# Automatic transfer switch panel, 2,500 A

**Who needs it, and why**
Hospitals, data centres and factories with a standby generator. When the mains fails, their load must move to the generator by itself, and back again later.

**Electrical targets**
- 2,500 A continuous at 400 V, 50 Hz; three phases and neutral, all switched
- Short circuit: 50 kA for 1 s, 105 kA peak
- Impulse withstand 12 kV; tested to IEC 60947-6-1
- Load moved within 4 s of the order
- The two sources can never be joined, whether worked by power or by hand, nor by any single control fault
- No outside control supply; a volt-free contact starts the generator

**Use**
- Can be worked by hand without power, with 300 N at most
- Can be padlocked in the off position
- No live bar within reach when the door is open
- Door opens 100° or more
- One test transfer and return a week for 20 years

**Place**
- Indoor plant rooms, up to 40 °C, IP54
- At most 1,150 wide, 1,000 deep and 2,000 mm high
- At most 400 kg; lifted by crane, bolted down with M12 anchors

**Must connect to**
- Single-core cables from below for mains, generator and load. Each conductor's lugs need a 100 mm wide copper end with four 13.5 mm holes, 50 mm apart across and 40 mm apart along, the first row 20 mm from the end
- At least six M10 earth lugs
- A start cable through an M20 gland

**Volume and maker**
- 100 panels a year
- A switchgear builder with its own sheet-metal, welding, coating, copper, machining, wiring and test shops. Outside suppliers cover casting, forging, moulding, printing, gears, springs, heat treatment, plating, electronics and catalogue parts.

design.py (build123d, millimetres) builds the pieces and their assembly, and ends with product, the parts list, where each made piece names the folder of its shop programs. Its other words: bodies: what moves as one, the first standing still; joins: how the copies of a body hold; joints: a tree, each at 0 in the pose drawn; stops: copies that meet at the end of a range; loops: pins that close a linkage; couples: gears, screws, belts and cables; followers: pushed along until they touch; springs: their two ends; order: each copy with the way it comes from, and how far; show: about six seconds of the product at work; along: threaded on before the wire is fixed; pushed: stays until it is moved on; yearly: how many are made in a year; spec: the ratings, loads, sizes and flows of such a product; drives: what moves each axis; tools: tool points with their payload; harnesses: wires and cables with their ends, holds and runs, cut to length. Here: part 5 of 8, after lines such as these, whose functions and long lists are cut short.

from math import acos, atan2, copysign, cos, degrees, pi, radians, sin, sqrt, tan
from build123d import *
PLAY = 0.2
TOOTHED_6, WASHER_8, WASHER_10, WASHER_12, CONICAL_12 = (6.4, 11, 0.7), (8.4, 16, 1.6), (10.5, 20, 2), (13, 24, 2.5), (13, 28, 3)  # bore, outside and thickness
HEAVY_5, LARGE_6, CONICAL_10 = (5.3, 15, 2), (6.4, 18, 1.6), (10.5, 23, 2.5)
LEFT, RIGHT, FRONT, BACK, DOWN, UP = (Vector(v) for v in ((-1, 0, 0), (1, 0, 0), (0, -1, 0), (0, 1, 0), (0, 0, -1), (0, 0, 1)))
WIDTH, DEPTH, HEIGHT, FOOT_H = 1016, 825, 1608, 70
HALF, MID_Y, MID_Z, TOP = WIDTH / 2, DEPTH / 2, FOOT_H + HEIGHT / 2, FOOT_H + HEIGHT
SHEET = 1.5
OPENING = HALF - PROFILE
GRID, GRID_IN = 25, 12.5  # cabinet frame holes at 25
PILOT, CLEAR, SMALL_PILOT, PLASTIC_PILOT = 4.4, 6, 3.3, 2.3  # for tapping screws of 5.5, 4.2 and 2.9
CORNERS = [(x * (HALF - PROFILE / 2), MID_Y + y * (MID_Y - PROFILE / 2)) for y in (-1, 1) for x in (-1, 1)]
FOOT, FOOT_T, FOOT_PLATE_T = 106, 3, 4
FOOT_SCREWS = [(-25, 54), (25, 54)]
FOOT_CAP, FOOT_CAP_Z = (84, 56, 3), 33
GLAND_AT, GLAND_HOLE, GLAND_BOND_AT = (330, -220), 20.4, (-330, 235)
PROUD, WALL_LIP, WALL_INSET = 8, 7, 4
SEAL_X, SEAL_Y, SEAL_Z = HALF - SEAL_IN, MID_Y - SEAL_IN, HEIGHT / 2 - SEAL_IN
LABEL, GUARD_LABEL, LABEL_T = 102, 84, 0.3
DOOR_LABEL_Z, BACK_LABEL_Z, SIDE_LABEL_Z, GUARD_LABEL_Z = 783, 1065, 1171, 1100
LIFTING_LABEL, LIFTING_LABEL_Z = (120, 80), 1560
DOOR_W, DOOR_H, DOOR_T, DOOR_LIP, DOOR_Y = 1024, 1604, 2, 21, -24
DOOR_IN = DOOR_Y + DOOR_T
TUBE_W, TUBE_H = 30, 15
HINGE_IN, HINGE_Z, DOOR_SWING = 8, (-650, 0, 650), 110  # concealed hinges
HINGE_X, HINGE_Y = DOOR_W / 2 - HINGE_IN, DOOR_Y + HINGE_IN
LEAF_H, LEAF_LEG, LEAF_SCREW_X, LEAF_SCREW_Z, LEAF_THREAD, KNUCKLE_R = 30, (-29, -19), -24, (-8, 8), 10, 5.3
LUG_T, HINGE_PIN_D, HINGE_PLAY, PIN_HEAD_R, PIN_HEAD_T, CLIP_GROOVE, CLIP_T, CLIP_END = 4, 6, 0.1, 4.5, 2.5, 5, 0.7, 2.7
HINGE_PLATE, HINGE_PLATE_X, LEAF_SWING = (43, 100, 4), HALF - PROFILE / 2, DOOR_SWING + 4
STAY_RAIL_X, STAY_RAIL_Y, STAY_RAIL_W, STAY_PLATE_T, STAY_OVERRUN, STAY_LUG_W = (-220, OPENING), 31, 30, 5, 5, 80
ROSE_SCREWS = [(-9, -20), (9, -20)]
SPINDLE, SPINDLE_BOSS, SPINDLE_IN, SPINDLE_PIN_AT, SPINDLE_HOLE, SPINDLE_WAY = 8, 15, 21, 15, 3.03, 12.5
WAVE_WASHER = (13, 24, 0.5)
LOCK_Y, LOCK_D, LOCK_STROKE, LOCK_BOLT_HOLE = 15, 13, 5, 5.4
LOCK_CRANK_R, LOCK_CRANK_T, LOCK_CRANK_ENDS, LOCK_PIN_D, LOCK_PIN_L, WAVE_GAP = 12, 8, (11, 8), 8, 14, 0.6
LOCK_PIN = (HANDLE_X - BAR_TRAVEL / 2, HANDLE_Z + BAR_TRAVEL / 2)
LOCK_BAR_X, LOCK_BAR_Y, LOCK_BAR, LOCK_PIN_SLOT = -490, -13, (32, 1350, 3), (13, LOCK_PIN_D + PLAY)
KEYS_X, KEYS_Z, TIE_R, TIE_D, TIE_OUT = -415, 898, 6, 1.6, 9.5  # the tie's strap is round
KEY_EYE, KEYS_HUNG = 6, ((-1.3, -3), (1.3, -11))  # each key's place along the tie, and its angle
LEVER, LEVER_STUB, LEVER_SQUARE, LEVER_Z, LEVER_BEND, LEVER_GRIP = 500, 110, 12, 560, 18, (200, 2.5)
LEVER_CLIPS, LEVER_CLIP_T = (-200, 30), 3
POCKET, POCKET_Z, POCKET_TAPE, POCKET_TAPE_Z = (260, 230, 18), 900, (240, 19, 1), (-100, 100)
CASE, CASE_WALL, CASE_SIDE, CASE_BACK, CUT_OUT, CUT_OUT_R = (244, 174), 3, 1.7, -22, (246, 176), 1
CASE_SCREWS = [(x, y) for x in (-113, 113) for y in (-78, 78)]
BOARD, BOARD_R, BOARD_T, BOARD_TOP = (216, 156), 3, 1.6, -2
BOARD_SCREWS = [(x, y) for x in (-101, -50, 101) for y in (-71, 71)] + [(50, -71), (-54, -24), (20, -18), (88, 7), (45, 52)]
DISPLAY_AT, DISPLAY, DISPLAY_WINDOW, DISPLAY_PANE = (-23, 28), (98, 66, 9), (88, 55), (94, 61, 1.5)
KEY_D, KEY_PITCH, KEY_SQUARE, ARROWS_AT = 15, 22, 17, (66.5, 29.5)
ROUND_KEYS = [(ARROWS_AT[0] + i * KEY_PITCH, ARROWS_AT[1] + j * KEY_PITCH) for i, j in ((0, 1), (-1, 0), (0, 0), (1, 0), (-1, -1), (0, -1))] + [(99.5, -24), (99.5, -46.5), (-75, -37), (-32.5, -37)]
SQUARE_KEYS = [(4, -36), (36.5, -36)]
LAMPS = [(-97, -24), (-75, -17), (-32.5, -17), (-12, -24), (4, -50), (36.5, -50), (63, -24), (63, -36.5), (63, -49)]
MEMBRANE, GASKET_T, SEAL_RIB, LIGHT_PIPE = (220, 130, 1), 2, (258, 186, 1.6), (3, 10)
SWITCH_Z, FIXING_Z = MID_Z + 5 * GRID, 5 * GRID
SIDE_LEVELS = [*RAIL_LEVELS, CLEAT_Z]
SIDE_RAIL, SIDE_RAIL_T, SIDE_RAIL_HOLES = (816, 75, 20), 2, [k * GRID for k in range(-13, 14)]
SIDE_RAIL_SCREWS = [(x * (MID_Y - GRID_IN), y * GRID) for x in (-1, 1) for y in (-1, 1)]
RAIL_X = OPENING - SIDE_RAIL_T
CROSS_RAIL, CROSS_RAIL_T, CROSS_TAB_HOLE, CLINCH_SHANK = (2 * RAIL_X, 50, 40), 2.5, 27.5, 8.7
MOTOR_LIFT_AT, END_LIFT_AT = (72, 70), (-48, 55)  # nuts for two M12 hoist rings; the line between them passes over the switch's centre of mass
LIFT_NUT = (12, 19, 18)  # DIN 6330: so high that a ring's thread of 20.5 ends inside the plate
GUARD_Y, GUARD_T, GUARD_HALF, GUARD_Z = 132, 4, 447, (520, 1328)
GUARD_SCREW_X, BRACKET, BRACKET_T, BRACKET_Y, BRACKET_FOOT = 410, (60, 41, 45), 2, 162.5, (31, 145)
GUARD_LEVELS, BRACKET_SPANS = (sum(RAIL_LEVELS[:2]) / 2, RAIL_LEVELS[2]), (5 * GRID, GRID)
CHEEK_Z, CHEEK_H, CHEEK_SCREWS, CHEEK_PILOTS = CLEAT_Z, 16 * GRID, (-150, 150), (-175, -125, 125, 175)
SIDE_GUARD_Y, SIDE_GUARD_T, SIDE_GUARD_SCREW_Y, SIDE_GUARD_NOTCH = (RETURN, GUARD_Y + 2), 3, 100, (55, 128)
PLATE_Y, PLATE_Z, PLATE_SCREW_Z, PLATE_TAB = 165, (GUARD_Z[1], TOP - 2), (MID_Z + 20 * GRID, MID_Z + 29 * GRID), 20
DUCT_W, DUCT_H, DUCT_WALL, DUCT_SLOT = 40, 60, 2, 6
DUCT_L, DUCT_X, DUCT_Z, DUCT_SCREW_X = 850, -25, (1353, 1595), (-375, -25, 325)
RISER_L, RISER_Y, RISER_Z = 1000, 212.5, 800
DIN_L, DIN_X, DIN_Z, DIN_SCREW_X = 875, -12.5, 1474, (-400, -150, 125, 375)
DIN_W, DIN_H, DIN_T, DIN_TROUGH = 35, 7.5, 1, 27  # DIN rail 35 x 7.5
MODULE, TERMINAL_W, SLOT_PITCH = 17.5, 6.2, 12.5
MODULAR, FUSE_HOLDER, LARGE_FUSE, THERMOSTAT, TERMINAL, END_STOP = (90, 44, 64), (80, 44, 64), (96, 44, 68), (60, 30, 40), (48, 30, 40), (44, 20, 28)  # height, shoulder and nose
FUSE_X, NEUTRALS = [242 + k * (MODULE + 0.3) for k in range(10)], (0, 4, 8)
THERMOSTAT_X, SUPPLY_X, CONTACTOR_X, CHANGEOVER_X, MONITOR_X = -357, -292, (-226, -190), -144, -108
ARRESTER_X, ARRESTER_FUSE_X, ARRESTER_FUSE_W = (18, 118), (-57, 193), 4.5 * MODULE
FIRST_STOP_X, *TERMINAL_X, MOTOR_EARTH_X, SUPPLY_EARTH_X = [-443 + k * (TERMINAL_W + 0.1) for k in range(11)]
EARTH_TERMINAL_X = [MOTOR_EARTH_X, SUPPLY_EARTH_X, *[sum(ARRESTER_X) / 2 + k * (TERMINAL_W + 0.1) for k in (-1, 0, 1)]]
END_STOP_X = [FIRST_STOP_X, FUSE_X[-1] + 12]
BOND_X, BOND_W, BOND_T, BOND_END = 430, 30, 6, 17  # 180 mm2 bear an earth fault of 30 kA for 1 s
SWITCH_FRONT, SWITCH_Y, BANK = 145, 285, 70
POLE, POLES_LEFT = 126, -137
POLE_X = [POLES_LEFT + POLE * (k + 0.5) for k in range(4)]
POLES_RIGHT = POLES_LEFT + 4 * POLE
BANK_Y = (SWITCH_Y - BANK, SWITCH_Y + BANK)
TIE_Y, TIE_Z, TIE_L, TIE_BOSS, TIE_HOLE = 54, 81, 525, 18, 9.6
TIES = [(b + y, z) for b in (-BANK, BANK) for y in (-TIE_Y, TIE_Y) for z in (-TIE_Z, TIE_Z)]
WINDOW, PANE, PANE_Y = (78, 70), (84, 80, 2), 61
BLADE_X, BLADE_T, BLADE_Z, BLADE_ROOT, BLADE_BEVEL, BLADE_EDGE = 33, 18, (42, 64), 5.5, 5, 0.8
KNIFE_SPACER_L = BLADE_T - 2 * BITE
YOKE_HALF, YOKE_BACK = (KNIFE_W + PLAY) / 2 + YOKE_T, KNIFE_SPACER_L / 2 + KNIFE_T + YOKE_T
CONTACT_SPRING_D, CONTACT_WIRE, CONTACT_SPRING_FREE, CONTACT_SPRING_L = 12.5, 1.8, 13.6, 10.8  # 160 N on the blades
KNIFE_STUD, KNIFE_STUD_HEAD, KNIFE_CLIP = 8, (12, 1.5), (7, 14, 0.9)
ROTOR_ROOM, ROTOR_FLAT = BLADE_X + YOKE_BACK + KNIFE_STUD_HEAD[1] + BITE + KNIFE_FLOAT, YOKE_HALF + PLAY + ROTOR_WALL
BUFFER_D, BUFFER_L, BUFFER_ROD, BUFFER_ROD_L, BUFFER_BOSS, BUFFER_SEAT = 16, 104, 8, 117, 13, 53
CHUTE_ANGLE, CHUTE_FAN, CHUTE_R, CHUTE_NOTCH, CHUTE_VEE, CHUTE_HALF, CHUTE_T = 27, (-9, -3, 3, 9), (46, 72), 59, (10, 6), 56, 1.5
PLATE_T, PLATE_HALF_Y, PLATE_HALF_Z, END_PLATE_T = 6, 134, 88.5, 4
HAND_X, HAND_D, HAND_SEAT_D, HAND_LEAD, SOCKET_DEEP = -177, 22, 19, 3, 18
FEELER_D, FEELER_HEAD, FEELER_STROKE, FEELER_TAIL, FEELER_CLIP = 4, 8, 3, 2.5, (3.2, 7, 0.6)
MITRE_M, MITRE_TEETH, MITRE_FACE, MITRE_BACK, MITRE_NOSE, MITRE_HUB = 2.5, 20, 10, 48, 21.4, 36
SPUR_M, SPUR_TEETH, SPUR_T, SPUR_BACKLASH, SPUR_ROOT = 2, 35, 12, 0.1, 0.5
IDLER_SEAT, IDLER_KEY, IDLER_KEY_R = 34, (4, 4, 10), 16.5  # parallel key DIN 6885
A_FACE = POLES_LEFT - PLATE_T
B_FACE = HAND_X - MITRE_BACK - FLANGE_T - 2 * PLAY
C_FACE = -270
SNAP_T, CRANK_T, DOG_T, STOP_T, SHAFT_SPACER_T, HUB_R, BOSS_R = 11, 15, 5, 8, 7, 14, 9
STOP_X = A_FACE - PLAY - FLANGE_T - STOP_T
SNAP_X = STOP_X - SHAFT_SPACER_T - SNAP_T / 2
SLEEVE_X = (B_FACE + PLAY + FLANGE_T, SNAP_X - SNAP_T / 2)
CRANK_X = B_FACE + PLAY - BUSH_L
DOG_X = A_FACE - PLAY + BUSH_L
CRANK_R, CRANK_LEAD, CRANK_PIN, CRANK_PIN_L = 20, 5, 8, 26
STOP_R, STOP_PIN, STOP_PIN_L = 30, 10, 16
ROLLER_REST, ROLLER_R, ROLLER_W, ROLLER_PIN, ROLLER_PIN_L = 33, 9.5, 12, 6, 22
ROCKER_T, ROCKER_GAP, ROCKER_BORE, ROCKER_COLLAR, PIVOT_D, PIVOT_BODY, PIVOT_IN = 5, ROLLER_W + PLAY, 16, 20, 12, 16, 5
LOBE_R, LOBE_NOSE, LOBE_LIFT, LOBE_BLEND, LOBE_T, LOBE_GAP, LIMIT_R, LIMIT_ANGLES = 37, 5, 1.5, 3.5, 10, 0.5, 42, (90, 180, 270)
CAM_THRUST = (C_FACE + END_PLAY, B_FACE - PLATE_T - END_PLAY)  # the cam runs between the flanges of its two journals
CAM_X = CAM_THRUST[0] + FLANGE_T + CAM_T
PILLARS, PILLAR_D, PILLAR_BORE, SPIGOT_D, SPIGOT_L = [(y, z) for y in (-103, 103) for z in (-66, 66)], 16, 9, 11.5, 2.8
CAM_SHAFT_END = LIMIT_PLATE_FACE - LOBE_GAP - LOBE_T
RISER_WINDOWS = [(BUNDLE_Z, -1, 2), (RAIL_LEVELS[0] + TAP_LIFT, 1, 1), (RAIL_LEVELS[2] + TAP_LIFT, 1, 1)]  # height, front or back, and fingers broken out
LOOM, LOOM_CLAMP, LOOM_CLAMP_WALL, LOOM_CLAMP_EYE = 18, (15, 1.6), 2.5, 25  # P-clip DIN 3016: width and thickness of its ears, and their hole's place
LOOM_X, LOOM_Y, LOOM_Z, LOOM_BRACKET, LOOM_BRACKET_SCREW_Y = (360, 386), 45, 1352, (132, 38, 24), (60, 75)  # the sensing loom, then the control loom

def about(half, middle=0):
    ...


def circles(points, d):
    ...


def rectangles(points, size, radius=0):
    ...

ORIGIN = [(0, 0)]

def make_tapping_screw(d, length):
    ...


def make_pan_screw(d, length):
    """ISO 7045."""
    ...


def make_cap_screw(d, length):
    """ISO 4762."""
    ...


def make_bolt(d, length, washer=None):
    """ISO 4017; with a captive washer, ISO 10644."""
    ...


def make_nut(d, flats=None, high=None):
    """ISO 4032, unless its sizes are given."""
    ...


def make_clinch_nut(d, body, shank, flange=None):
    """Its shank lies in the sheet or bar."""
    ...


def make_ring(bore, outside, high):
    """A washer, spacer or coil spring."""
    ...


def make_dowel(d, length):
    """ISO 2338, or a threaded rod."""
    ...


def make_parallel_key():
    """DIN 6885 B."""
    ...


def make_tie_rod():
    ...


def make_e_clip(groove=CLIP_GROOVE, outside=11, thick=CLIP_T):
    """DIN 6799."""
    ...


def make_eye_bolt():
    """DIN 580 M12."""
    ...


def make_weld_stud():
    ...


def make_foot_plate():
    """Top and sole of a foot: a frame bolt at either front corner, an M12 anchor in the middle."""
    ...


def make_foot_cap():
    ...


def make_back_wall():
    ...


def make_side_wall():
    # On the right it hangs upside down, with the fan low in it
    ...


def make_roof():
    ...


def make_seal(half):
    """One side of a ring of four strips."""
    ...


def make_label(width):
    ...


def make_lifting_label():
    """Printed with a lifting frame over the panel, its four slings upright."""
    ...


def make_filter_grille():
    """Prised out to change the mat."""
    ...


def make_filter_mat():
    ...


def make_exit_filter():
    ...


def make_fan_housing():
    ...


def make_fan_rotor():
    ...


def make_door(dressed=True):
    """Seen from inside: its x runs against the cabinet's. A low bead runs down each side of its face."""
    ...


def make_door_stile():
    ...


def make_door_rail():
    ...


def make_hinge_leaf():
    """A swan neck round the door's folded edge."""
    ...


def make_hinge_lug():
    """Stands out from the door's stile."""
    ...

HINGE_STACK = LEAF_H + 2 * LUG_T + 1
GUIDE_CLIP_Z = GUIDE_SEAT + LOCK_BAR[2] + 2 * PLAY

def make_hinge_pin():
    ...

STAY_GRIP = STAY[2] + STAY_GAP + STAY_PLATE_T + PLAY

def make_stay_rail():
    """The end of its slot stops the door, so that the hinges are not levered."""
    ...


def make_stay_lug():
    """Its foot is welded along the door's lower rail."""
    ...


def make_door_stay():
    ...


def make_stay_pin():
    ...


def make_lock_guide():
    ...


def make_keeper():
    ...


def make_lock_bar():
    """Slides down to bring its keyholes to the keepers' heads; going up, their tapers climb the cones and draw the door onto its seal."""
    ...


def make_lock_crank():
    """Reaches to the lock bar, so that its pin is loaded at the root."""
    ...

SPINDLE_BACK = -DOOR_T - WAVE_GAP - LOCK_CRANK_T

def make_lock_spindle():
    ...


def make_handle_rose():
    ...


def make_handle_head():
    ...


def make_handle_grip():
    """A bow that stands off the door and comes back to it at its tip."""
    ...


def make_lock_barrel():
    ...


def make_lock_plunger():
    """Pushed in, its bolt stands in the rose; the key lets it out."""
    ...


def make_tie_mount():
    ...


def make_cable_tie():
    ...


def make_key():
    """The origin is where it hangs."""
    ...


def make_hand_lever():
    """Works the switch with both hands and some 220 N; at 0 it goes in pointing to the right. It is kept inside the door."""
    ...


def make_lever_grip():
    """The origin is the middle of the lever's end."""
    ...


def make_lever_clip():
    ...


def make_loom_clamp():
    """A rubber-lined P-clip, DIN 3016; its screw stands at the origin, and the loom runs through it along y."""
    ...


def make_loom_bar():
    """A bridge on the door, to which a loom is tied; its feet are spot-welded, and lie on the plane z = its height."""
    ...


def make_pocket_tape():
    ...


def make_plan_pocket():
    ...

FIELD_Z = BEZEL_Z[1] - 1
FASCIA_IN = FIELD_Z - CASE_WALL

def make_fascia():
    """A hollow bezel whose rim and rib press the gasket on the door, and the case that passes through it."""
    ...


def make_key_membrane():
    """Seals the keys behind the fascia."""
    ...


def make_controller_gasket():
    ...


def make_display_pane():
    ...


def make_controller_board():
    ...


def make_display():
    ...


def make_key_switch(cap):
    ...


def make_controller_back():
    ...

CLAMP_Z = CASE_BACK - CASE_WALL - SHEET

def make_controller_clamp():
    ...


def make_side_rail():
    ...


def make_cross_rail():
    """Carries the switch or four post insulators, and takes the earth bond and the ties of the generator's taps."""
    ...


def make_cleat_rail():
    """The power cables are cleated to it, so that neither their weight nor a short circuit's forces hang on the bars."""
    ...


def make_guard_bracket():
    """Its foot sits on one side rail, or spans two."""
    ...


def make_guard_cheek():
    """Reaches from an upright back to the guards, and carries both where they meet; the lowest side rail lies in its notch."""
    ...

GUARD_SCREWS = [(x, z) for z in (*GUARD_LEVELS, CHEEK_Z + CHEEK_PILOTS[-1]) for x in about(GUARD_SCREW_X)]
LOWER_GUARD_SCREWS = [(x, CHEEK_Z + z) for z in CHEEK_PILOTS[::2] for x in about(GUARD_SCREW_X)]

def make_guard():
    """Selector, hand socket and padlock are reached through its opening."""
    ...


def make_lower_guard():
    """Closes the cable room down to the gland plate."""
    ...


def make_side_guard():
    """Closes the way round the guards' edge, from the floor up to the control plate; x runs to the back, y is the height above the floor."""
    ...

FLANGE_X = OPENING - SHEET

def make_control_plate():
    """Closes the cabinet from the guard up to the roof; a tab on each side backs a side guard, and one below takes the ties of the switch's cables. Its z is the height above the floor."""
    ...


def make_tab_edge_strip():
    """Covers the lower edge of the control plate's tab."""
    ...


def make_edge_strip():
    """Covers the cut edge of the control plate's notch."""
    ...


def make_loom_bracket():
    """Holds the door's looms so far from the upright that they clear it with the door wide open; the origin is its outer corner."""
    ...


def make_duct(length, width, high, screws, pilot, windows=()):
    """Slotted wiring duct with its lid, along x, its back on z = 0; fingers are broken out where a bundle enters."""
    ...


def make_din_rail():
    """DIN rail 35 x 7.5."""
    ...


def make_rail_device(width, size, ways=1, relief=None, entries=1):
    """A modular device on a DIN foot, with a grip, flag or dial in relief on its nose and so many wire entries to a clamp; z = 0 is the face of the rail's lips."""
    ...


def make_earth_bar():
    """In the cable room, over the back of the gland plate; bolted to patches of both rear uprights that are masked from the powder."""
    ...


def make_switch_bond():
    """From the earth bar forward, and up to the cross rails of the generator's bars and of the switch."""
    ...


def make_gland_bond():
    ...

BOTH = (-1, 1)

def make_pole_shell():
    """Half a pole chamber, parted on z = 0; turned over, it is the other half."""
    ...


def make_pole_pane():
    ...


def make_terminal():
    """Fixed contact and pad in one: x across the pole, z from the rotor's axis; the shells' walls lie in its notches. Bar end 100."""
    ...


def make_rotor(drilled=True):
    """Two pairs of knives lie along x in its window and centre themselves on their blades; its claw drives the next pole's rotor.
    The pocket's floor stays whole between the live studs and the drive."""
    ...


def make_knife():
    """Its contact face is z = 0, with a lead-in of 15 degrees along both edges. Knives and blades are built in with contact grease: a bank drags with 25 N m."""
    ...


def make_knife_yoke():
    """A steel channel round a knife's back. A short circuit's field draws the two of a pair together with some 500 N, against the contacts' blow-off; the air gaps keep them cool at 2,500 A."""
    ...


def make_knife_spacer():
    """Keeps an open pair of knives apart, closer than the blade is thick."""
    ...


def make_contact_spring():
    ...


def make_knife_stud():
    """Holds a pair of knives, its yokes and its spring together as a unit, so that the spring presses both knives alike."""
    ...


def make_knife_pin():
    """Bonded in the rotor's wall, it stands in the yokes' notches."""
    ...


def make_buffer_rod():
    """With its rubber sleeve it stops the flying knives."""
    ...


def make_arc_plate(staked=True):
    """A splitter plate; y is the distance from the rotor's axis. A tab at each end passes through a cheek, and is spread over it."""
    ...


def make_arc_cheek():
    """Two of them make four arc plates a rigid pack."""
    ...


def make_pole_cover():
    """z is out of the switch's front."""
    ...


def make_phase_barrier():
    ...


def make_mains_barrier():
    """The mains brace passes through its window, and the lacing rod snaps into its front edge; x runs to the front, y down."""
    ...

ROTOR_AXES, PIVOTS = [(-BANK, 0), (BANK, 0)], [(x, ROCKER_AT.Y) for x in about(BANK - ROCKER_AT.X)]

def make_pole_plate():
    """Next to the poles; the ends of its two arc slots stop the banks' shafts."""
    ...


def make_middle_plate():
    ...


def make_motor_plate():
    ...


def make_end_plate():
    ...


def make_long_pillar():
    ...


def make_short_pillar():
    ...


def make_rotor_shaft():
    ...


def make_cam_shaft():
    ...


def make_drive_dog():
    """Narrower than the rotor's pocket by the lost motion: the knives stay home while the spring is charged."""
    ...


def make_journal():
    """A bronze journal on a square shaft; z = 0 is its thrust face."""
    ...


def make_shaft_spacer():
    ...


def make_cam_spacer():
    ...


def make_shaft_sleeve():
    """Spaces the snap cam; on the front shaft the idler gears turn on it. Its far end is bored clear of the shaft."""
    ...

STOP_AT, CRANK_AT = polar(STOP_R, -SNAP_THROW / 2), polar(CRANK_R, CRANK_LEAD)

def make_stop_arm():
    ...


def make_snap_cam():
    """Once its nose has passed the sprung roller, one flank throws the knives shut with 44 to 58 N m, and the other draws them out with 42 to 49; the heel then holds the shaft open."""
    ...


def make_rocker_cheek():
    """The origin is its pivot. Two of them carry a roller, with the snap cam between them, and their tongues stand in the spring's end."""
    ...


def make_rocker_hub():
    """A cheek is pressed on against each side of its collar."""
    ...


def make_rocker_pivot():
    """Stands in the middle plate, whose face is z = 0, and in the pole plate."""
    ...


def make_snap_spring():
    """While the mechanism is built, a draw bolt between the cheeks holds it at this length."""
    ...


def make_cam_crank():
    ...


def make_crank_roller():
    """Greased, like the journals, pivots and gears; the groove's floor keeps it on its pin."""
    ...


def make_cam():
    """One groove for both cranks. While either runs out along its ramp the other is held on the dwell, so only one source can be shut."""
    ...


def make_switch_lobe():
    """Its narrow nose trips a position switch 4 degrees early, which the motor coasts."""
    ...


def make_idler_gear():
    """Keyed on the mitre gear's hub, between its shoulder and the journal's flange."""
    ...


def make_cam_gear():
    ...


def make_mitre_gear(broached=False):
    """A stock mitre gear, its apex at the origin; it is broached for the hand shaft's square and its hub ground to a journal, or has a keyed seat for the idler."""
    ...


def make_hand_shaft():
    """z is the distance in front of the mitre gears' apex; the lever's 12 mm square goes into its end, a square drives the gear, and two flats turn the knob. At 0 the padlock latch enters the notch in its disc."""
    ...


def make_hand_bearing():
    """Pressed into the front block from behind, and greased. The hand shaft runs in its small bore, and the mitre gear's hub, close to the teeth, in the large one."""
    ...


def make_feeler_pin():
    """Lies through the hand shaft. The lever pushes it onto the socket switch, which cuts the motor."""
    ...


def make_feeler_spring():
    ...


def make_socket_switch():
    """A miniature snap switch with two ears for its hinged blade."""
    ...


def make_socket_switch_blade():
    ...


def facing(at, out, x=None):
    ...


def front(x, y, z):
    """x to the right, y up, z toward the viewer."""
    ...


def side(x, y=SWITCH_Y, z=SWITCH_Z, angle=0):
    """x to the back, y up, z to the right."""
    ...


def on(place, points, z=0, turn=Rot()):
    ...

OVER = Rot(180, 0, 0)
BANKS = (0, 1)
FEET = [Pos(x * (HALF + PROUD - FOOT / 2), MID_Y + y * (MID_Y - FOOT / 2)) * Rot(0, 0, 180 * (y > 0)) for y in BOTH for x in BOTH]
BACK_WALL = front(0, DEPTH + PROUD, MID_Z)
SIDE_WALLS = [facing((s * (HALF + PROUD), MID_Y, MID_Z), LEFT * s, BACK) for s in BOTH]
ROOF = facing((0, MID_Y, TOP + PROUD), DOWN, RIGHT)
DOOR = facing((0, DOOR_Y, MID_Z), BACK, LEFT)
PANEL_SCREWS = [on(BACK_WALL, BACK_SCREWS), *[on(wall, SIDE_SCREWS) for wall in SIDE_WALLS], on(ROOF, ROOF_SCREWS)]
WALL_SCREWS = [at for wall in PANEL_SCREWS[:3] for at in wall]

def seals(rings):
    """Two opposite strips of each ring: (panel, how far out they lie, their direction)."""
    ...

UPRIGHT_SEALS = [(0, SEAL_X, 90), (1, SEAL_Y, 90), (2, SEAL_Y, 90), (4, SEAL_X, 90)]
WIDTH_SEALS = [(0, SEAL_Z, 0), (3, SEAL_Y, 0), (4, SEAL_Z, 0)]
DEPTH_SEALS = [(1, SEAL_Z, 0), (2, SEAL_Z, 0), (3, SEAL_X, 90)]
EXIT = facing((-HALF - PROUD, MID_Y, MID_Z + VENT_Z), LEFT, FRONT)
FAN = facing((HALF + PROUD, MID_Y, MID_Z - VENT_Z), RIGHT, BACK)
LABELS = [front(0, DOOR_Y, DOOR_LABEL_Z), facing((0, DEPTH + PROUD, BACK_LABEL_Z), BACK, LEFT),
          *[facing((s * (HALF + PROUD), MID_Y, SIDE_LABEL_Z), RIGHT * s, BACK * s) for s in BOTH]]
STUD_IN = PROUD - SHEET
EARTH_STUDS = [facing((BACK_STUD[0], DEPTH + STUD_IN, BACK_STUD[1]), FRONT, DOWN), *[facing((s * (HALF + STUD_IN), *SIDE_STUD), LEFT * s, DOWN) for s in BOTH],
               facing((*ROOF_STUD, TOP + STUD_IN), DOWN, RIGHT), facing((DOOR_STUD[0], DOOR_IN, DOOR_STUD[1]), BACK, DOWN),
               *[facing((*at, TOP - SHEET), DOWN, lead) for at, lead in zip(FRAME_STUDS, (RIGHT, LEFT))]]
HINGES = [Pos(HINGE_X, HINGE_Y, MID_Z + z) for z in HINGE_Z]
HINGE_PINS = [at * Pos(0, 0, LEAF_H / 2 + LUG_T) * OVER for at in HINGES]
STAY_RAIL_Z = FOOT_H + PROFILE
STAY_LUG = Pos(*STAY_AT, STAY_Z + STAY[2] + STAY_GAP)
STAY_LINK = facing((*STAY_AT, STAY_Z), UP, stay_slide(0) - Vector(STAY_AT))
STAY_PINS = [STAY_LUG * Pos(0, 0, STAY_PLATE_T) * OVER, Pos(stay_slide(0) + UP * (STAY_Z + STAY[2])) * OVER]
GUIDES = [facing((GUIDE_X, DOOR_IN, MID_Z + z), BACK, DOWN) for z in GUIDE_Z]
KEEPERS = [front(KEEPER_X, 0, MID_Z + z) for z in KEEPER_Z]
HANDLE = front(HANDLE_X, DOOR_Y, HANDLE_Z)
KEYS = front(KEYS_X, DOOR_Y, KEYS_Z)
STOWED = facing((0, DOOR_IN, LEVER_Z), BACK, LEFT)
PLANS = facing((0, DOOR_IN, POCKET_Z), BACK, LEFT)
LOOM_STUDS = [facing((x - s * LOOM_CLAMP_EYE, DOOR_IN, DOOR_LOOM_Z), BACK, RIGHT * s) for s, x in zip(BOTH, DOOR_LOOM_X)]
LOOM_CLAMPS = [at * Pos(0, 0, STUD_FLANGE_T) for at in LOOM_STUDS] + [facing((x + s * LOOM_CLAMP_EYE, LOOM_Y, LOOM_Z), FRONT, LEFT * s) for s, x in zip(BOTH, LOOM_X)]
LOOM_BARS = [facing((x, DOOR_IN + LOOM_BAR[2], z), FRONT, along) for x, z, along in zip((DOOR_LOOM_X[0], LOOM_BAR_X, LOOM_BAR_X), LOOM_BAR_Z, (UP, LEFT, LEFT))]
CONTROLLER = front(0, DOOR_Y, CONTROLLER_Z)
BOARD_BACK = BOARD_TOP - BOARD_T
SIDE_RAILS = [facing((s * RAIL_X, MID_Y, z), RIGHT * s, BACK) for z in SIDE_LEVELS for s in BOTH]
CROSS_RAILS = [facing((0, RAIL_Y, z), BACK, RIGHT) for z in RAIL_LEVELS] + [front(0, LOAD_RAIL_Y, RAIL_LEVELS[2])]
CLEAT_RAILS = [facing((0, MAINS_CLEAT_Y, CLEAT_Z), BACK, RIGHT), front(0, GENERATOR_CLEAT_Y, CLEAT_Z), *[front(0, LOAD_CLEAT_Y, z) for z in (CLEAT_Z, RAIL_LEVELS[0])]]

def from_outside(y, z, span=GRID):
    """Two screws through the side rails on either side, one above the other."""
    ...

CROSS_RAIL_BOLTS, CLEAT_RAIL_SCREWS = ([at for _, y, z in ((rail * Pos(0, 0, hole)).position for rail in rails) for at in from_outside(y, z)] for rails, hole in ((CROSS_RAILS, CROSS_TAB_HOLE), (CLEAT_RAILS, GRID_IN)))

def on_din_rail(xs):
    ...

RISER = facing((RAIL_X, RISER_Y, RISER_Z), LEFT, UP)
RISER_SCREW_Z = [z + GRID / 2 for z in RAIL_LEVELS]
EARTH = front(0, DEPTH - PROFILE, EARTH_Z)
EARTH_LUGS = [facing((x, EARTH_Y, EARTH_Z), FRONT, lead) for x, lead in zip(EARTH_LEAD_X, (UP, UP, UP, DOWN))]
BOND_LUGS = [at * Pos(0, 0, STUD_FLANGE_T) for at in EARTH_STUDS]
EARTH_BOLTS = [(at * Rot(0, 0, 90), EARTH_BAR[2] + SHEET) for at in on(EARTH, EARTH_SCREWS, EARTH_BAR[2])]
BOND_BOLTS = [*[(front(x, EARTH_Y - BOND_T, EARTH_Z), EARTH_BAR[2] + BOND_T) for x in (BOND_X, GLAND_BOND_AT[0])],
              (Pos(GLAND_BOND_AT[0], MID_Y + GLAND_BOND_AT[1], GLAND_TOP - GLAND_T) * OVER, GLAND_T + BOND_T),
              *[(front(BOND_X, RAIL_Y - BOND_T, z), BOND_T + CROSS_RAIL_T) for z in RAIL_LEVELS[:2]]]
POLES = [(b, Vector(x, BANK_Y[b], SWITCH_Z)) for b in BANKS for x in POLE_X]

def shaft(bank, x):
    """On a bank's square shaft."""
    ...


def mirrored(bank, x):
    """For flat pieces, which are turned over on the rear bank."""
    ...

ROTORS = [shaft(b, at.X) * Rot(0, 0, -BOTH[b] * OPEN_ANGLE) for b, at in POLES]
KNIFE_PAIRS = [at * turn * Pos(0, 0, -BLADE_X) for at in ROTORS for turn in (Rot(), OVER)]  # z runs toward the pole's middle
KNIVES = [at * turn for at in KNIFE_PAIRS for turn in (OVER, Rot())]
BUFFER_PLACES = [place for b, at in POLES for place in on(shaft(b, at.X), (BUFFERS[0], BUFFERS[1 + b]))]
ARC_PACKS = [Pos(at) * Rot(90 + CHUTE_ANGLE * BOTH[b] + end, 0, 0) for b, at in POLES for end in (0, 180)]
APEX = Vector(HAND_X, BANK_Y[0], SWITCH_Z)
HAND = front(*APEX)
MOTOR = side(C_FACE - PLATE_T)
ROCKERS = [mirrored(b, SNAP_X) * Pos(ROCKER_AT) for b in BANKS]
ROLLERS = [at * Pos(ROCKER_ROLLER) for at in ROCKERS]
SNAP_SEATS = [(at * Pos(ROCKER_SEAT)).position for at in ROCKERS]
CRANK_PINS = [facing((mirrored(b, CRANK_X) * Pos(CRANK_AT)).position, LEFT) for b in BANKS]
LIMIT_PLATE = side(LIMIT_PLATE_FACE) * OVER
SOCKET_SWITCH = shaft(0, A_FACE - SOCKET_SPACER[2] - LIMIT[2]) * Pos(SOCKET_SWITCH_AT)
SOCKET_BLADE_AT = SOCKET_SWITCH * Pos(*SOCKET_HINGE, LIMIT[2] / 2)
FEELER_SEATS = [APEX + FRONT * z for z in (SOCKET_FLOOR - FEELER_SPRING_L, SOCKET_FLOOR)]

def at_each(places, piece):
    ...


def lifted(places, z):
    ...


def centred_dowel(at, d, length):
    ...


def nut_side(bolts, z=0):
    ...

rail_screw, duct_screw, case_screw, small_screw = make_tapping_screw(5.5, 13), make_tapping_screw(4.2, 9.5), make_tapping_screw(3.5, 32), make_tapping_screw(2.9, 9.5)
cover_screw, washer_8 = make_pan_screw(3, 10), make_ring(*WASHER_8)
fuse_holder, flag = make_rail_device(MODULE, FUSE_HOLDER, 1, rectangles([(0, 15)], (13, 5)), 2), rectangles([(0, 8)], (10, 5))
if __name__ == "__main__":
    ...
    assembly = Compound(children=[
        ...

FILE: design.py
        *at_each([at * Pos(0, 0, z) for at in FEET for z in (0, FOOT_H - FOOT_PLATE_T)], make_foot_plate()),  # Foot plate
        *at_each([at * front(0, FOOT_T + FOOT_CAP[2] - FOOT / 2, 0) for at in FEET], make_foot_cap()),  # Foot cap
        *at_each([s for at in FEET for s in on(at * front(0, -FOOT / 2, 0), FOOT_SCREWS)], small_screw),  # Foot cap screw
        *at_each(on(Pos(), CORNERS, FOOT_H - FOOT_PLATE_T, OVER), make_cap_screw(12, 20)),  # Foot bolt
        BACK_WALL * make_back_wall(),  # Back wall-1
        *at_each(SIDE_WALLS, make_side_wall()),  # Side wall
        ROOF * make_roof(),  # Roof-1
        *at_each(lifted(WALL_SCREWS + PANEL_SCREWS[3], SHEET), make_ring(CLEAR + 0.4, 12, STUD_IN)),  # Wall spacer
        *at_each([at * OVER for at in WALL_SCREWS], make_tapping_screw(5.5, 19)),  # Wall screw
        *at_each([at * OVER for at in PANEL_SCREWS[3]], make_tapping_screw(5.5, 19)),  # Roof screw
        *at_each(on(Pos(), CORNERS, TOP), make_ring(13.5, 20, STUD_IN)),  # Roof spacer
        *at_each(on(Pos(), CORNERS, TOP + PROUD), make_eye_bolt()),  # Eye bolt
        *at_each(seals(UPRIGHT_SEALS), make_seal(SEAL_Z)),  # Upright seal
        *at_each(seals(WIDTH_SEALS), make_seal(SEAL_X)),  # Width seal
        *at_each(seals(DEPTH_SEALS), make_seal(SEAL_Y)),  # Depth seal
        EXIT * make_exit_filter(),  # Exit filter-1
        FAN * make_fan_housing(),  # Fan housing-1
        FAN * make_fan_rotor(),  # Fan rotor-1
        *at_each([EXIT, FAN], make_filter_mat()),  # Filter mat
        *at_each([EXIT, FAN], make_filter_grille()),  # Filter grille
        *at_each(LABELS, make_label(LABEL)),  # Warning label
        front(0, DOOR_Y, LIFTING_LABEL_Z) * make_lifting_label(),  # Lifting label-1
        *at_each(EARTH_STUDS, make_weld_stud()),  # Earth stud
        *at_each(BOND_LUGS + EARTH_LUGS, make_ring(*TOOTHED_6)),  # Earth washer
        *at_each(lifted(BOND_LUGS, TOOTHED_6[2]), make_nut(6)),  # Earth nut
        DOOR * make_door(),  # Door-1
        *at_each(on(DOOR, [(x, 0) for x in about(SEAL_X - TUBE_W / 2)], DOOR_T + TUBE_H / 2, Rot(0, 0, 90)), make_door_stile()),  # Door stile
        *at_each(on(DOOR, [(0, z) for z in about(SEAL_Z - TUBE_W / 2)], DOOR_T + TUBE_H / 2), make_door_rail()),  # Door rail
        *at_each(HINGES, make_hinge_leaf()),  # Hinge leaf
        *at_each([at * Pos(0, 0, z) for at in HINGES for z in (LEAF_H / 2, LEAF_H / 2 + LUG_T - HINGE_STACK)], make_hinge_lug()),  # Hinge lug
        *at_each(HINGE_PINS, make_hinge_pin()),  # Hinge pin
        *at_each([facing((HINGE_X + LEAF_SCREW_X, SHEET + HINGE_PLATE[2], MID_Z + z + dz), BACK) for z in HINGE_Z for dz in LEAF_SCREW_Z], make_cap_screw(5, 14)),  # Hinge screw
        Pos(0, STAY_RAIL_Y, STAY_RAIL_Z) * make_stay_rail(),  # Stay rail-1

        STAY_LUG * make_stay_lug(),  # Stay lug-1
        STAY_LINK * make_door_stay(),  # Door stay-1
        *at_each(STAY_PINS, make_stay_pin()),  # Stay pin
        *at_each(lifted(STAY_PINS, STAY_GRIP), make_e_clip()),  # Stay clip
        *at_each(GUIDES, make_lock_guide()),  # Lock guide
        *at_each(lifted(HINGE_PINS, HINGE_STACK + PLAY) + lifted(GUIDES, GUIDE_CLIP_Z), make_e_clip()),  # E-clip
        front(LOCK_BAR_X, LOCK_BAR_Y + LOCK_BAR[2], MID_Z) * make_lock_bar(),  # Lock bar-1
        *at_each(KEEPERS, make_keeper()),  # Keeper
        *at_each([at * OVER * Pos(0, 0, SHEET) for at in KEEPERS], make_ring(*HEAVY_5)),  # Keeper washer
        *at_each([at * OVER * Pos(0, 0, SHEET + HEAVY_5[2]) for at in KEEPERS], make_cap_screw(5, 10)),  # Keeper screw
        HANDLE * make_handle_rose(),  # Handle rose-1
        *at_each(on(HANDLE, ROSE_SCREWS, -DOOR_T, OVER), small_screw),  # Rose screw
        HANDLE * make_handle_head(),  # Handle head-1
        HANDLE * make_handle_grip(),  # Handle grip-1
        HANDLE * Pos(0, LOCK_Y) * make_lock_barrel(),  # Lock barrel-1
        HANDLE * Pos(0, LOCK_Y) * make_lock_plunger(),  # Lock plunger-1
        HANDLE * make_lock_spindle(),  # Lock spindle-1
        centred_dowel(HANDLE * Pos(0, 0, SPINDLE_PIN_AT) * Rot(0, 90, 0), 3, 30),  # Spindle pin-1
        HANDLE * Pos(0, 0, -DOOR_T - WAVE_WASHER[2]) * make_ring(*WAVE_WASHER),  # Wave washer-1
        HANDLE * Pos(0, 0, SPINDLE_BACK) * make_lock_crank(),  # Lock crank-1
        facing((LOCK_PIN[0], DOOR_IN + WAVE_GAP, LOCK_PIN[1]), BACK) * make_dowel(LOCK_PIN_D, LOCK_PIN_L),  # Lock crank pin-1
        KEYS * make_tie_mount(),  # Tie mount-1
        KEYS * make_cable_tie(),  # Cable tie-1
        *at_each([KEYS * Pos(0, -TIE_R - TIE_D, TIE_OUT + z) * Rot(0, 0, a) * Pos(0, KEY_EYE / 2) for z, a in KEYS_HUNG], make_key()),  # Key
        *at_each(on(STOWED, [(x, 0) for x in LEVER_CLIPS]), make_lever_clip()),  # Lever clip
        STOWED * Pos(0, -LEVER_SQUARE / 2, LEVER_CLIP_T) * make_hand_lever(),  # Hand lever-1
        STOWED * Pos(LEVER / 2, 0, LEVER_CLIP_T + LEVER_SQUARE / 2) * make_lever_grip(),  # Lever grip-1
        *at_each(on(PLANS, [(0, z) for z in POCKET_TAPE_Z]), make_pocket_tape()),  # Pocket tape
        PLANS * Pos(0, 0, POCKET_TAPE[2]) * make_plan_pocket(),  # Plan pocket-1
        *at_each(LOOM_BARS, make_loom_bar()),  # Loom bar
        *at_each(LOOM_STUDS, make_weld_stud()),  # Loom stud
        *at_each(LOOM_CLAMPS, make_loom_clamp()),  # Loom clamp
        *at_each(lifted(LOOM_CLAMPS[:2], LOOM_CLAMP[1]), make_nut(6)),  # Loom nut
        *at_each(lifted(LOOM_CLAMPS[2:], LOOM_CLAMP[1]), rail_screw),  # Loom clamp screw
        Pos(FLANGE_X, LOOM_Y, LOOM_Z) * make_loom_bracket(),  # Loom bracket-1
        *at_each([facing((FLANGE_X - BRACKET_T, y, LOOM_Z), LEFT) for y in LOOM_BRACKET_SCREW_Y], duct_screw),  # Loom bracket screw
        CONTROLLER * make_fascia(),  # Controller fascia-1
        CONTROLLER * Pos(0, 0, FASCIA_IN - MEMBRANE[2]) * make_key_membrane(),  # Key membrane-1
        CONTROLLER * make_controller_gasket(),  # Controller gasket-1
        CONTROLLER * Pos(*DISPLAY_AT, FIELD_Z - DISPLAY_PANE[2]) * make_display_pane(),  # Display pane-1
        *at_each(on(CONTROLLER, LAMPS, FIELD_Z - LIGHT_PIPE[1]), make_dowel(*LIGHT_PIPE)),  # Light pipe
        CONTROLLER * Pos(0, 0, BOARD_BACK) * make_controller_board(),  # Controller board-1
        CONTROLLER * Pos(*DISPLAY_AT, BOARD_TOP) * make_display(),  # Display-1
        *at_each(on(CONTROLLER, ROUND_KEYS, BOARD_TOP), make_key_switch(circles(ORIGIN, KEY_D))),  # Round key switch
        *at_each(on(CONTROLLER, SQUARE_KEYS, BOARD_TOP), make_key_switch(rectangles(ORIGIN, (KEY_SQUARE, KEY_SQUARE), 2))),  # Square key switch
        *at_each(on(CONTROLLER, BOARD_SCREWS, BOARD_BACK, OVER), small_screw),  # Board screw
        CONTROLLER * Pos(0, 0, CASE_BACK - CASE_WALL) * make_controller_back(),  # Controller back-1
        *at_each([CONTROLLER * Pos(x, y, CLAMP_Z) * Rot(0, 0, 180 * (x < 0)) for x, y in CASE_SCREWS], make_controller_clamp()),  # Controller clamp
        *at_each(on(CONTROLLER, CASE_SCREWS, CLAMP_Z, OVER), case_screw),  # Clamp screw
        *at_each(SIDE_RAILS, make_side_rail()),  # Side rail
        *at_each([s for at in SIDE_RAILS for s in on(at, SIDE_RAIL_SCREWS, 0, OVER)], rail_screw),  # Side rail screw
        *at_each(CROSS_RAILS, make_cross_rail()),  # Cross rail
        *at_each(CROSS_RAIL_BOLTS, make_bolt(6, 12)),  # Cross rail bolt
        *at_each(nut_side([(at, SIDE_RAIL_T + CROSS_RAIL_T) for at in CROSS_RAIL_BOLTS]), make_clinch_nut(6, (11, 4), (CLINCH_SHANK, 0.9))),  # Cross rail nut
        *at_each(CLEAT_RAILS, make_cleat_rail()),  # Cleat rail
        *at_each(CLEAT_RAIL_SCREWS, rail_screw),  # Cleat rail screw
        *at_each([Pos(s * RAIL_X, GUARD_Y + GUARD_T, z) * Rot(0, 180 * (s < 0), 0) for z in GUARD_LEVELS for s in BOTH], make_guard_bracket()),  # Guard bracket
        *at_each([s for z, span in zip(GUARD_LEVELS, BRACKET_SPANS) for s in from_outside(BRACKET_Y, z, span)], rail_screw),  # Bracket screw
        front(0, GUARD_Y + GUARD_T, 0) * make_guard(),  # Guard-1
        front(0, GUARD_Y + GUARD_T, 0) * make_lower_guard(),  # Lower guard-1
        *at_each([Pos(s * OPENING, 0, CHEEK_Z) * Rot(0, 180 * (s < 0), 0) for s in BOTH], make_guard_cheek()),  # Guard cheek
        *at_each([facing((s * (OPENING - BRACKET_T), GRID_IN, CHEEK_Z + z), LEFT * s) for s in BOTH for z in CHEEK_SCREWS], rail_screw),  # Guard cheek screw
        *at_each(on(front(0, GUARD_Y, 0), GUARD_SCREWS + LOWER_GUARD_SCREWS), rail_screw),  # Guard screw
        *at_each([side(x, 0, 0) for x in (-RAIL_X, RAIL_X - SIDE_GUARD_T)], make_side_guard()),  # Side guard
        *at_each([facing((s * (RAIL_X - SIDE_GUARD_T), SIDE_GUARD_SCREW_Y, z), LEFT * s) for s in BOTH for z in SIDE_LEVELS], rail_screw),  # Side guard screw
        front(POLE_X[1], GUARD_Y, GUARD_LABEL_Z) * make_label(GUARD_LABEL),  # Guard label-1
        Pos() * make_control_plate(),  # Control plate-1
        Pos() * make_edge_strip(),  # Edge strip-1
        Pos() * make_tab_edge_strip(),  # Tab edge strip-1
        *at_each([facing((s * (OPENING - SHEET), GRID_IN, z), LEFT * s) for s in BOTH for z in PLATE_SCREW_Z], rail_screw),  # Control plate screw
        *at_each([front(DUCT_X, PLATE_Y, z) for z in DUCT_Z], make_duct(DUCT_L, DUCT_W, DUCT_H, [x - DUCT_X for x in DUCT_SCREW_X], SMALL_PILOT)),  # Wiring duct
        *at_each([facing((x, PLATE_Y + SHEET, z), BACK) for z in DUCT_Z for x in DUCT_SCREW_X], duct_screw),  # Duct screw
        RISER * make_duct(RISER_L, DUCT_W, DUCT_H, [z - RISER_Z for z in RISER_SCREW_Z], PILOT, [(z - RISER_Z, *window) for z, *window in RISER_WINDOWS]),  # Riser duct-1
        *at_each([facing((OPENING, RISER_Y, z), RIGHT) for z in RISER_SCREW_Z], rail_screw),  # Riser screw
        front(DIN_X, PLATE_Y, DIN_Z) * make_din_rail(),  # DIN rail-1
        *at_each([front(x, PLATE_Y - DIN_T, DIN_Z) for x in DIN_SCREW_X], duct_screw),  # DIN rail screw
        *at_each(on_din_rail([x for k, x in enumerate(FUSE_X) if k not in NEUTRALS]), fuse_holder),  # Fuse holder
        *at_each(on_din_rail([FUSE_X[k] for k in NEUTRALS]), fuse_holder),  # Neutral link
        *at_each(on_din_rail(CONTACTOR_X), make_rail_device(2 * MODULE, MODULAR, 4, flag, 2)),  # Contactor
        on_din_rail([CHANGEOVER_X])[0] * make_rail_device(3 * MODULE, MODULAR, 6, flag, 2),  # Supply contactor-1
        on_din_rail([MONITOR_X])[0] * make_rail_device(MODULE, MODULAR, 2, circles(ORIGIN, 8)),  # Voltage relay-1
        *at_each(on_din_rail(ARRESTER_X), make_rail_device(4 * MODULE, MODULAR, 4, flag)),  # Surge arrester
        *at_each(on_din_rail(ARRESTER_FUSE_X), make_rail_device(ARRESTER_FUSE_W, LARGE_FUSE, 3, rectangles([(0, 15)], (ARRESTER_FUSE_W - 5, 5)))),  # Arrester fuse holder
        on_din_rail([SUPPLY_X])[0] * make_rail_device(5 * MODULE, MODULAR, 8),  # Power supply-1
        on_din_rail([THERMOSTAT_X])[0] * make_rail_device(2 * MODULE, THERMOSTAT, 2, circles(ORIGIN, 20)),  # Thermostat-1
        *at_each(on_din_rail(TERMINAL_X), make_rail_device(TERMINAL_W, TERMINAL)),  # Control terminal
        *at_each(on_din_rail(EARTH_TERMINAL_X), make_rail_device(TERMINAL_W, TERMINAL, entries=2)),  # Earth terminal
        *at_each(on_din_rail(END_STOP_X), make_rail_device(TERMINAL_W, END_STOP, entries=0)),  # End clamp
        EARTH * make_earth_bar(),  # Earth bar-1
        *at_each([at for at, _ in EARTH_BOLTS], washer_8),  # Earth bar washer
        *at_each(lifted([at for at, _ in EARTH_BOLTS], WASHER_8[2]), make_bolt(8, 25)),  # Earth bar screw
        *at_each(nut_side(EARTH_BOLTS), make_nut(8, 14, 6.5)),  # Earth bar nut
        Pos(BOND_X, 0) * make_switch_bond(),  # Switch earth bond-1
        Pos(GLAND_BOND_AT[0], 0) * make_gland_bond(),  # Gland earth bond-1
        *at_each([at for at, _ in BOND_BOLTS], make_bolt(10, 30)),  # Earth bond bolt
        *at_each(nut_side(BOND_BOLTS), make_ring(*CONICAL_10)),  # Earth bond washer
        *at_each(nut_side(BOND_BOLTS, CONICAL_10[2]), make_nut(10)),  # Earth bond nut
        *at_each(lifted(EARTH_LUGS, TOOTHED_6[2]), make_pan_screw(6, 10)),  # Earth lead screw
        *at_each([facing(at, RIGHT * s, BACK) for _, at in POLES for s in BOTH], make_pole_shell()),  # Pole shell
        *at_each([front(at.X, at.Y - PANE_Y, at.Z) for _, at in POLES], make_pole_pane()),  # Pole pane
        *at_each([Pos(at) * turn for _, at in POLES for turn in (Rot(), OVER)], make_terminal()),  # Terminal
        *at_each([at * Rot(a, 0, 0) for at in ARC_PACKS for a in CHUTE_FAN], make_arc_plate()),  # Arc plate
        *at_each([at * Pos(x, 0) * Rot(0, 90, 0) for at in ARC_PACKS for x in about(CHUTE_HALF + CHUTE_T / 2)], make_arc_cheek()),  # Arc cheek
        *at_each(ROTORS, make_rotor()),  # Rotor
        *at_each(lifted(KNIVES, KNIFE_SPACER_L / 2), make_knife()),  # Knife
        *at_each([at * OVER for at in lifted(KNIVES, YOKE_BACK)], make_knife_yoke()),  # Knife yoke
        *at_each(lifted(KNIFE_PAIRS, -KNIFE_SPACER_L / 2), make_knife_spacer()),  # Knife spacer
        *at_each(lifted(KNIFE_PAIRS, YOKE_BACK), make_contact_spring()),  # Contact spring
        *at_each(lifted(KNIFE_PAIRS, -YOKE_BACK), make_knife_stud()),  # Knife stud
        *at_each(lifted(KNIFE_PAIRS, YOKE_BACK + CONTACT_SPRING_L), make_e_clip(*KNIFE_CLIP)),  # Knife clip
        *at_each([at * Pos(0, -ROTOR_FLAT, z) * Rot(-90, 0, 0) for at in ROTORS for z in about(BLADE_X)], make_knife_pin()),  # Knife pin
        *at_each(BUFFER_PLACES, make_buffer_rod()),  # Buffer rod
        *at_each(lifted(BUFFER_PLACES, -BUFFER_L / 2), make_ring(BUFFER_ROD - PLAY, BUFFER_D, BUFFER_L)),  # Buffer
        *at_each([front(x, SWITCH_FRONT, SWITCH_Z) for x in POLE_X], make_pole_cover()),  # Pole cover
        *at_each([side(x + POLE / 2, BANK_Y[b], angle=a) for b, a in ((0, 0), (1, 0), (1, 180)) for x in POLE_X[:3]], make_phase_barrier()),  # Phase barrier
        *at_each([side(x + POLE / 2, BANK_Y[0], angle=180) for x in POLE_X[:3]], make_mains_barrier()),  # Mains barrier
        *at_each(on(side(A_FACE + TIE_L), TIES), make_tie_rod()),  # Tie rod
        side(POLES_RIGHT) * make_end_plate(),  # End plate-1
        *at_each(on(side(POLES_RIGHT + END_PLATE_T), TIES), washer_8),  # Tie rod washer
        *at_each(on(side(POLES_RIGHT + END_PLATE_T), TIES, WASHER_8[2]), make_nut(8)),  # Tie rod nut
        side(A_FACE) * make_pole_plate(),  # Pole plate-1
        side(B_FACE - PLATE_T) * make_middle_plate(),  # Middle plate-1
        MOTOR * make_motor_plate(),  # Motor plate-1
        *at_each([MOTOR * Pos(MOTOR_LIFT_AT) * OVER, side(POLES_RIGHT + END_PLATE_T) * Pos(END_LIFT_AT)], make_nut(*LIFT_NUT)),  # Lifting nut
        *at_each(on(side(B_FACE), PILLARS), make_long_pillar()),  # Long pillar
        *at_each(on(side(C_FACE), PILLARS), make_short_pillar()),  # Short pillar
        *at_each(on(MOTOR, PILLARS, 0, OVER), washer_8),  # Pillar washer
        *at_each(on(MOTOR, PILLARS, -WASHER_8[2], OVER), make_cap_screw(8, 140)),  # Pillar screw
        *at_each([shaft(b, CRANK_X - CRANK_T) for b in BANKS], make_rotor_shaft()),  # Rotor shaft
        *at_each([mirrored(b, DOG_X + DOG_T / 2) for b in BANKS], make_drive_dog()),  # Drive dog

        *at_each([at for b in BANKS for at in (shaft(b, A_FACE - PLAY), shaft(b, B_FACE + PLAY) * OVER)] + [side(CAM_THRUST[1]), side(CAM_THRUST[0]) * OVER], make_journal()),  # Journal
        *at_each([mirrored(b, SNAP_X) for b in BANKS], make_snap_cam()),  # Snap cam
        *at_each([mirrored(b, STOP_X + STOP_T / 2) for b in BANKS], make_stop_arm()),  # Stop arm
        *at_each([facing((mirrored(b, STOP_X) * Pos(STOP_AT)).position, RIGHT) for b in BANKS], make_dowel(STOP_PIN, STOP_PIN_L)),  # Stop pin
        *at_each([shaft(b, STOP_X - SHAFT_SPACER_T) for b in BANKS], make_shaft_spacer()),  # Shaft spacer
        *at_each([shaft(b, SLEEVE_X[0]) for b in BANKS], make_shaft_sleeve()),  # Shaft sleeve
        *at_each(on(side(B_FACE), PIVOTS), make_rocker_pivot()),  # Rocker pivot
        *at_each(on(side(SNAP_X), PIVOTS), make_rocker_hub()),  # Rocker hub
        *at_each([at * Pos(0, 0, -BOTH[b] * z) for b, at in enumerate(ROCKERS) for z in about((ROCKER_GAP + ROCKER_T) / 2)], make_rocker_cheek()),  # Rocker cheek
        *at_each(lifted(ROLLERS, -ROLLER_W / 2), make_ring(ROLLER_PIN, 2 * ROLLER_R, ROLLER_W)),  # Snap roller
        *at_each(lifted(ROLLERS, -ROLLER_PIN_L / 2), make_dowel(ROLLER_PIN, ROLLER_PIN_L)),  # Roller pin
        facing(SNAP_SEATS[0], BACK) * make_snap_spring(),  # Snap spring-1
        side(CAM_X) * make_cam_spacer(),  # Cam spacer-1
        *at_each([mirrored(b, CRANK_X - CRANK_T / 2) for b in BANKS], make_cam_crank()),  # Cam crank
        *at_each(lifted(CRANK_PINS, PLAY), make_dowel(CRANK_PIN, CRANK_PIN_L)),  # Crank pin
        *at_each(lifted(CRANK_PINS, CRANK_T + PLAY), make_crank_roller()),  # Crank roller
        side(CAM_SHAFT_END) * make_cam_shaft(),  # Cam shaft-1
        side(CAM_X) * make_cam(),  # Cam-1
        LIMIT_PLATE * Pos(0, 0, LOBE_GAP) * make_switch_lobe(),  # Switch lobe-1
        side(CAM_SHAFT_END) * OVER * make_ring(*LARGE_6),  # Lobe washer-1
        side(CAM_SHAFT_END - LARGE_6[2]) * OVER * make_cap_screw(6, 12),  # Lobe screw-1
        side(SLEEVE_X[0]) * make_cam_gear(),  # Cam gear-1
        side(HAND_X - MITRE_BACK, BANK_Y[0]) * make_idler_gear(),  # Idler gear-1
        side(HAND_X - MITRE_BACK + SPUR_T / 2, BANK_Y[0] + IDLER_KEY_R) * make_parallel_key(),  # Idler key-1
        facing(APEX, LEFT, FRONT) * make_mitre_gear(),  # Idler mitre gear-1
        HAND * make_mitre_gear(True),  # Hand mitre gear-1
        HAND * make_hand_shaft(),  # Hand shaft-1
        HAND * make_hand_bearing(),  # Hand bearing-1
        facing(FEELER_SEATS[1], BACK) * make_feeler_pin(),  # Feeler pin-1
        facing(FEELER_SEATS[0], FRONT) * make_feeler_spring(),  # Feeler spring-1
        HAND * Pos(0, 0, MITRE_NOSE) * OVER * make_e_clip(*FEELER_CLIP),  # Feeler clip-1
        SOCKET_SWITCH * make_socket_switch(),  # Socket switch-1
        SOCKET_BLADE_AT * make_socket_switch_blade(),  # Socket switch lever-1
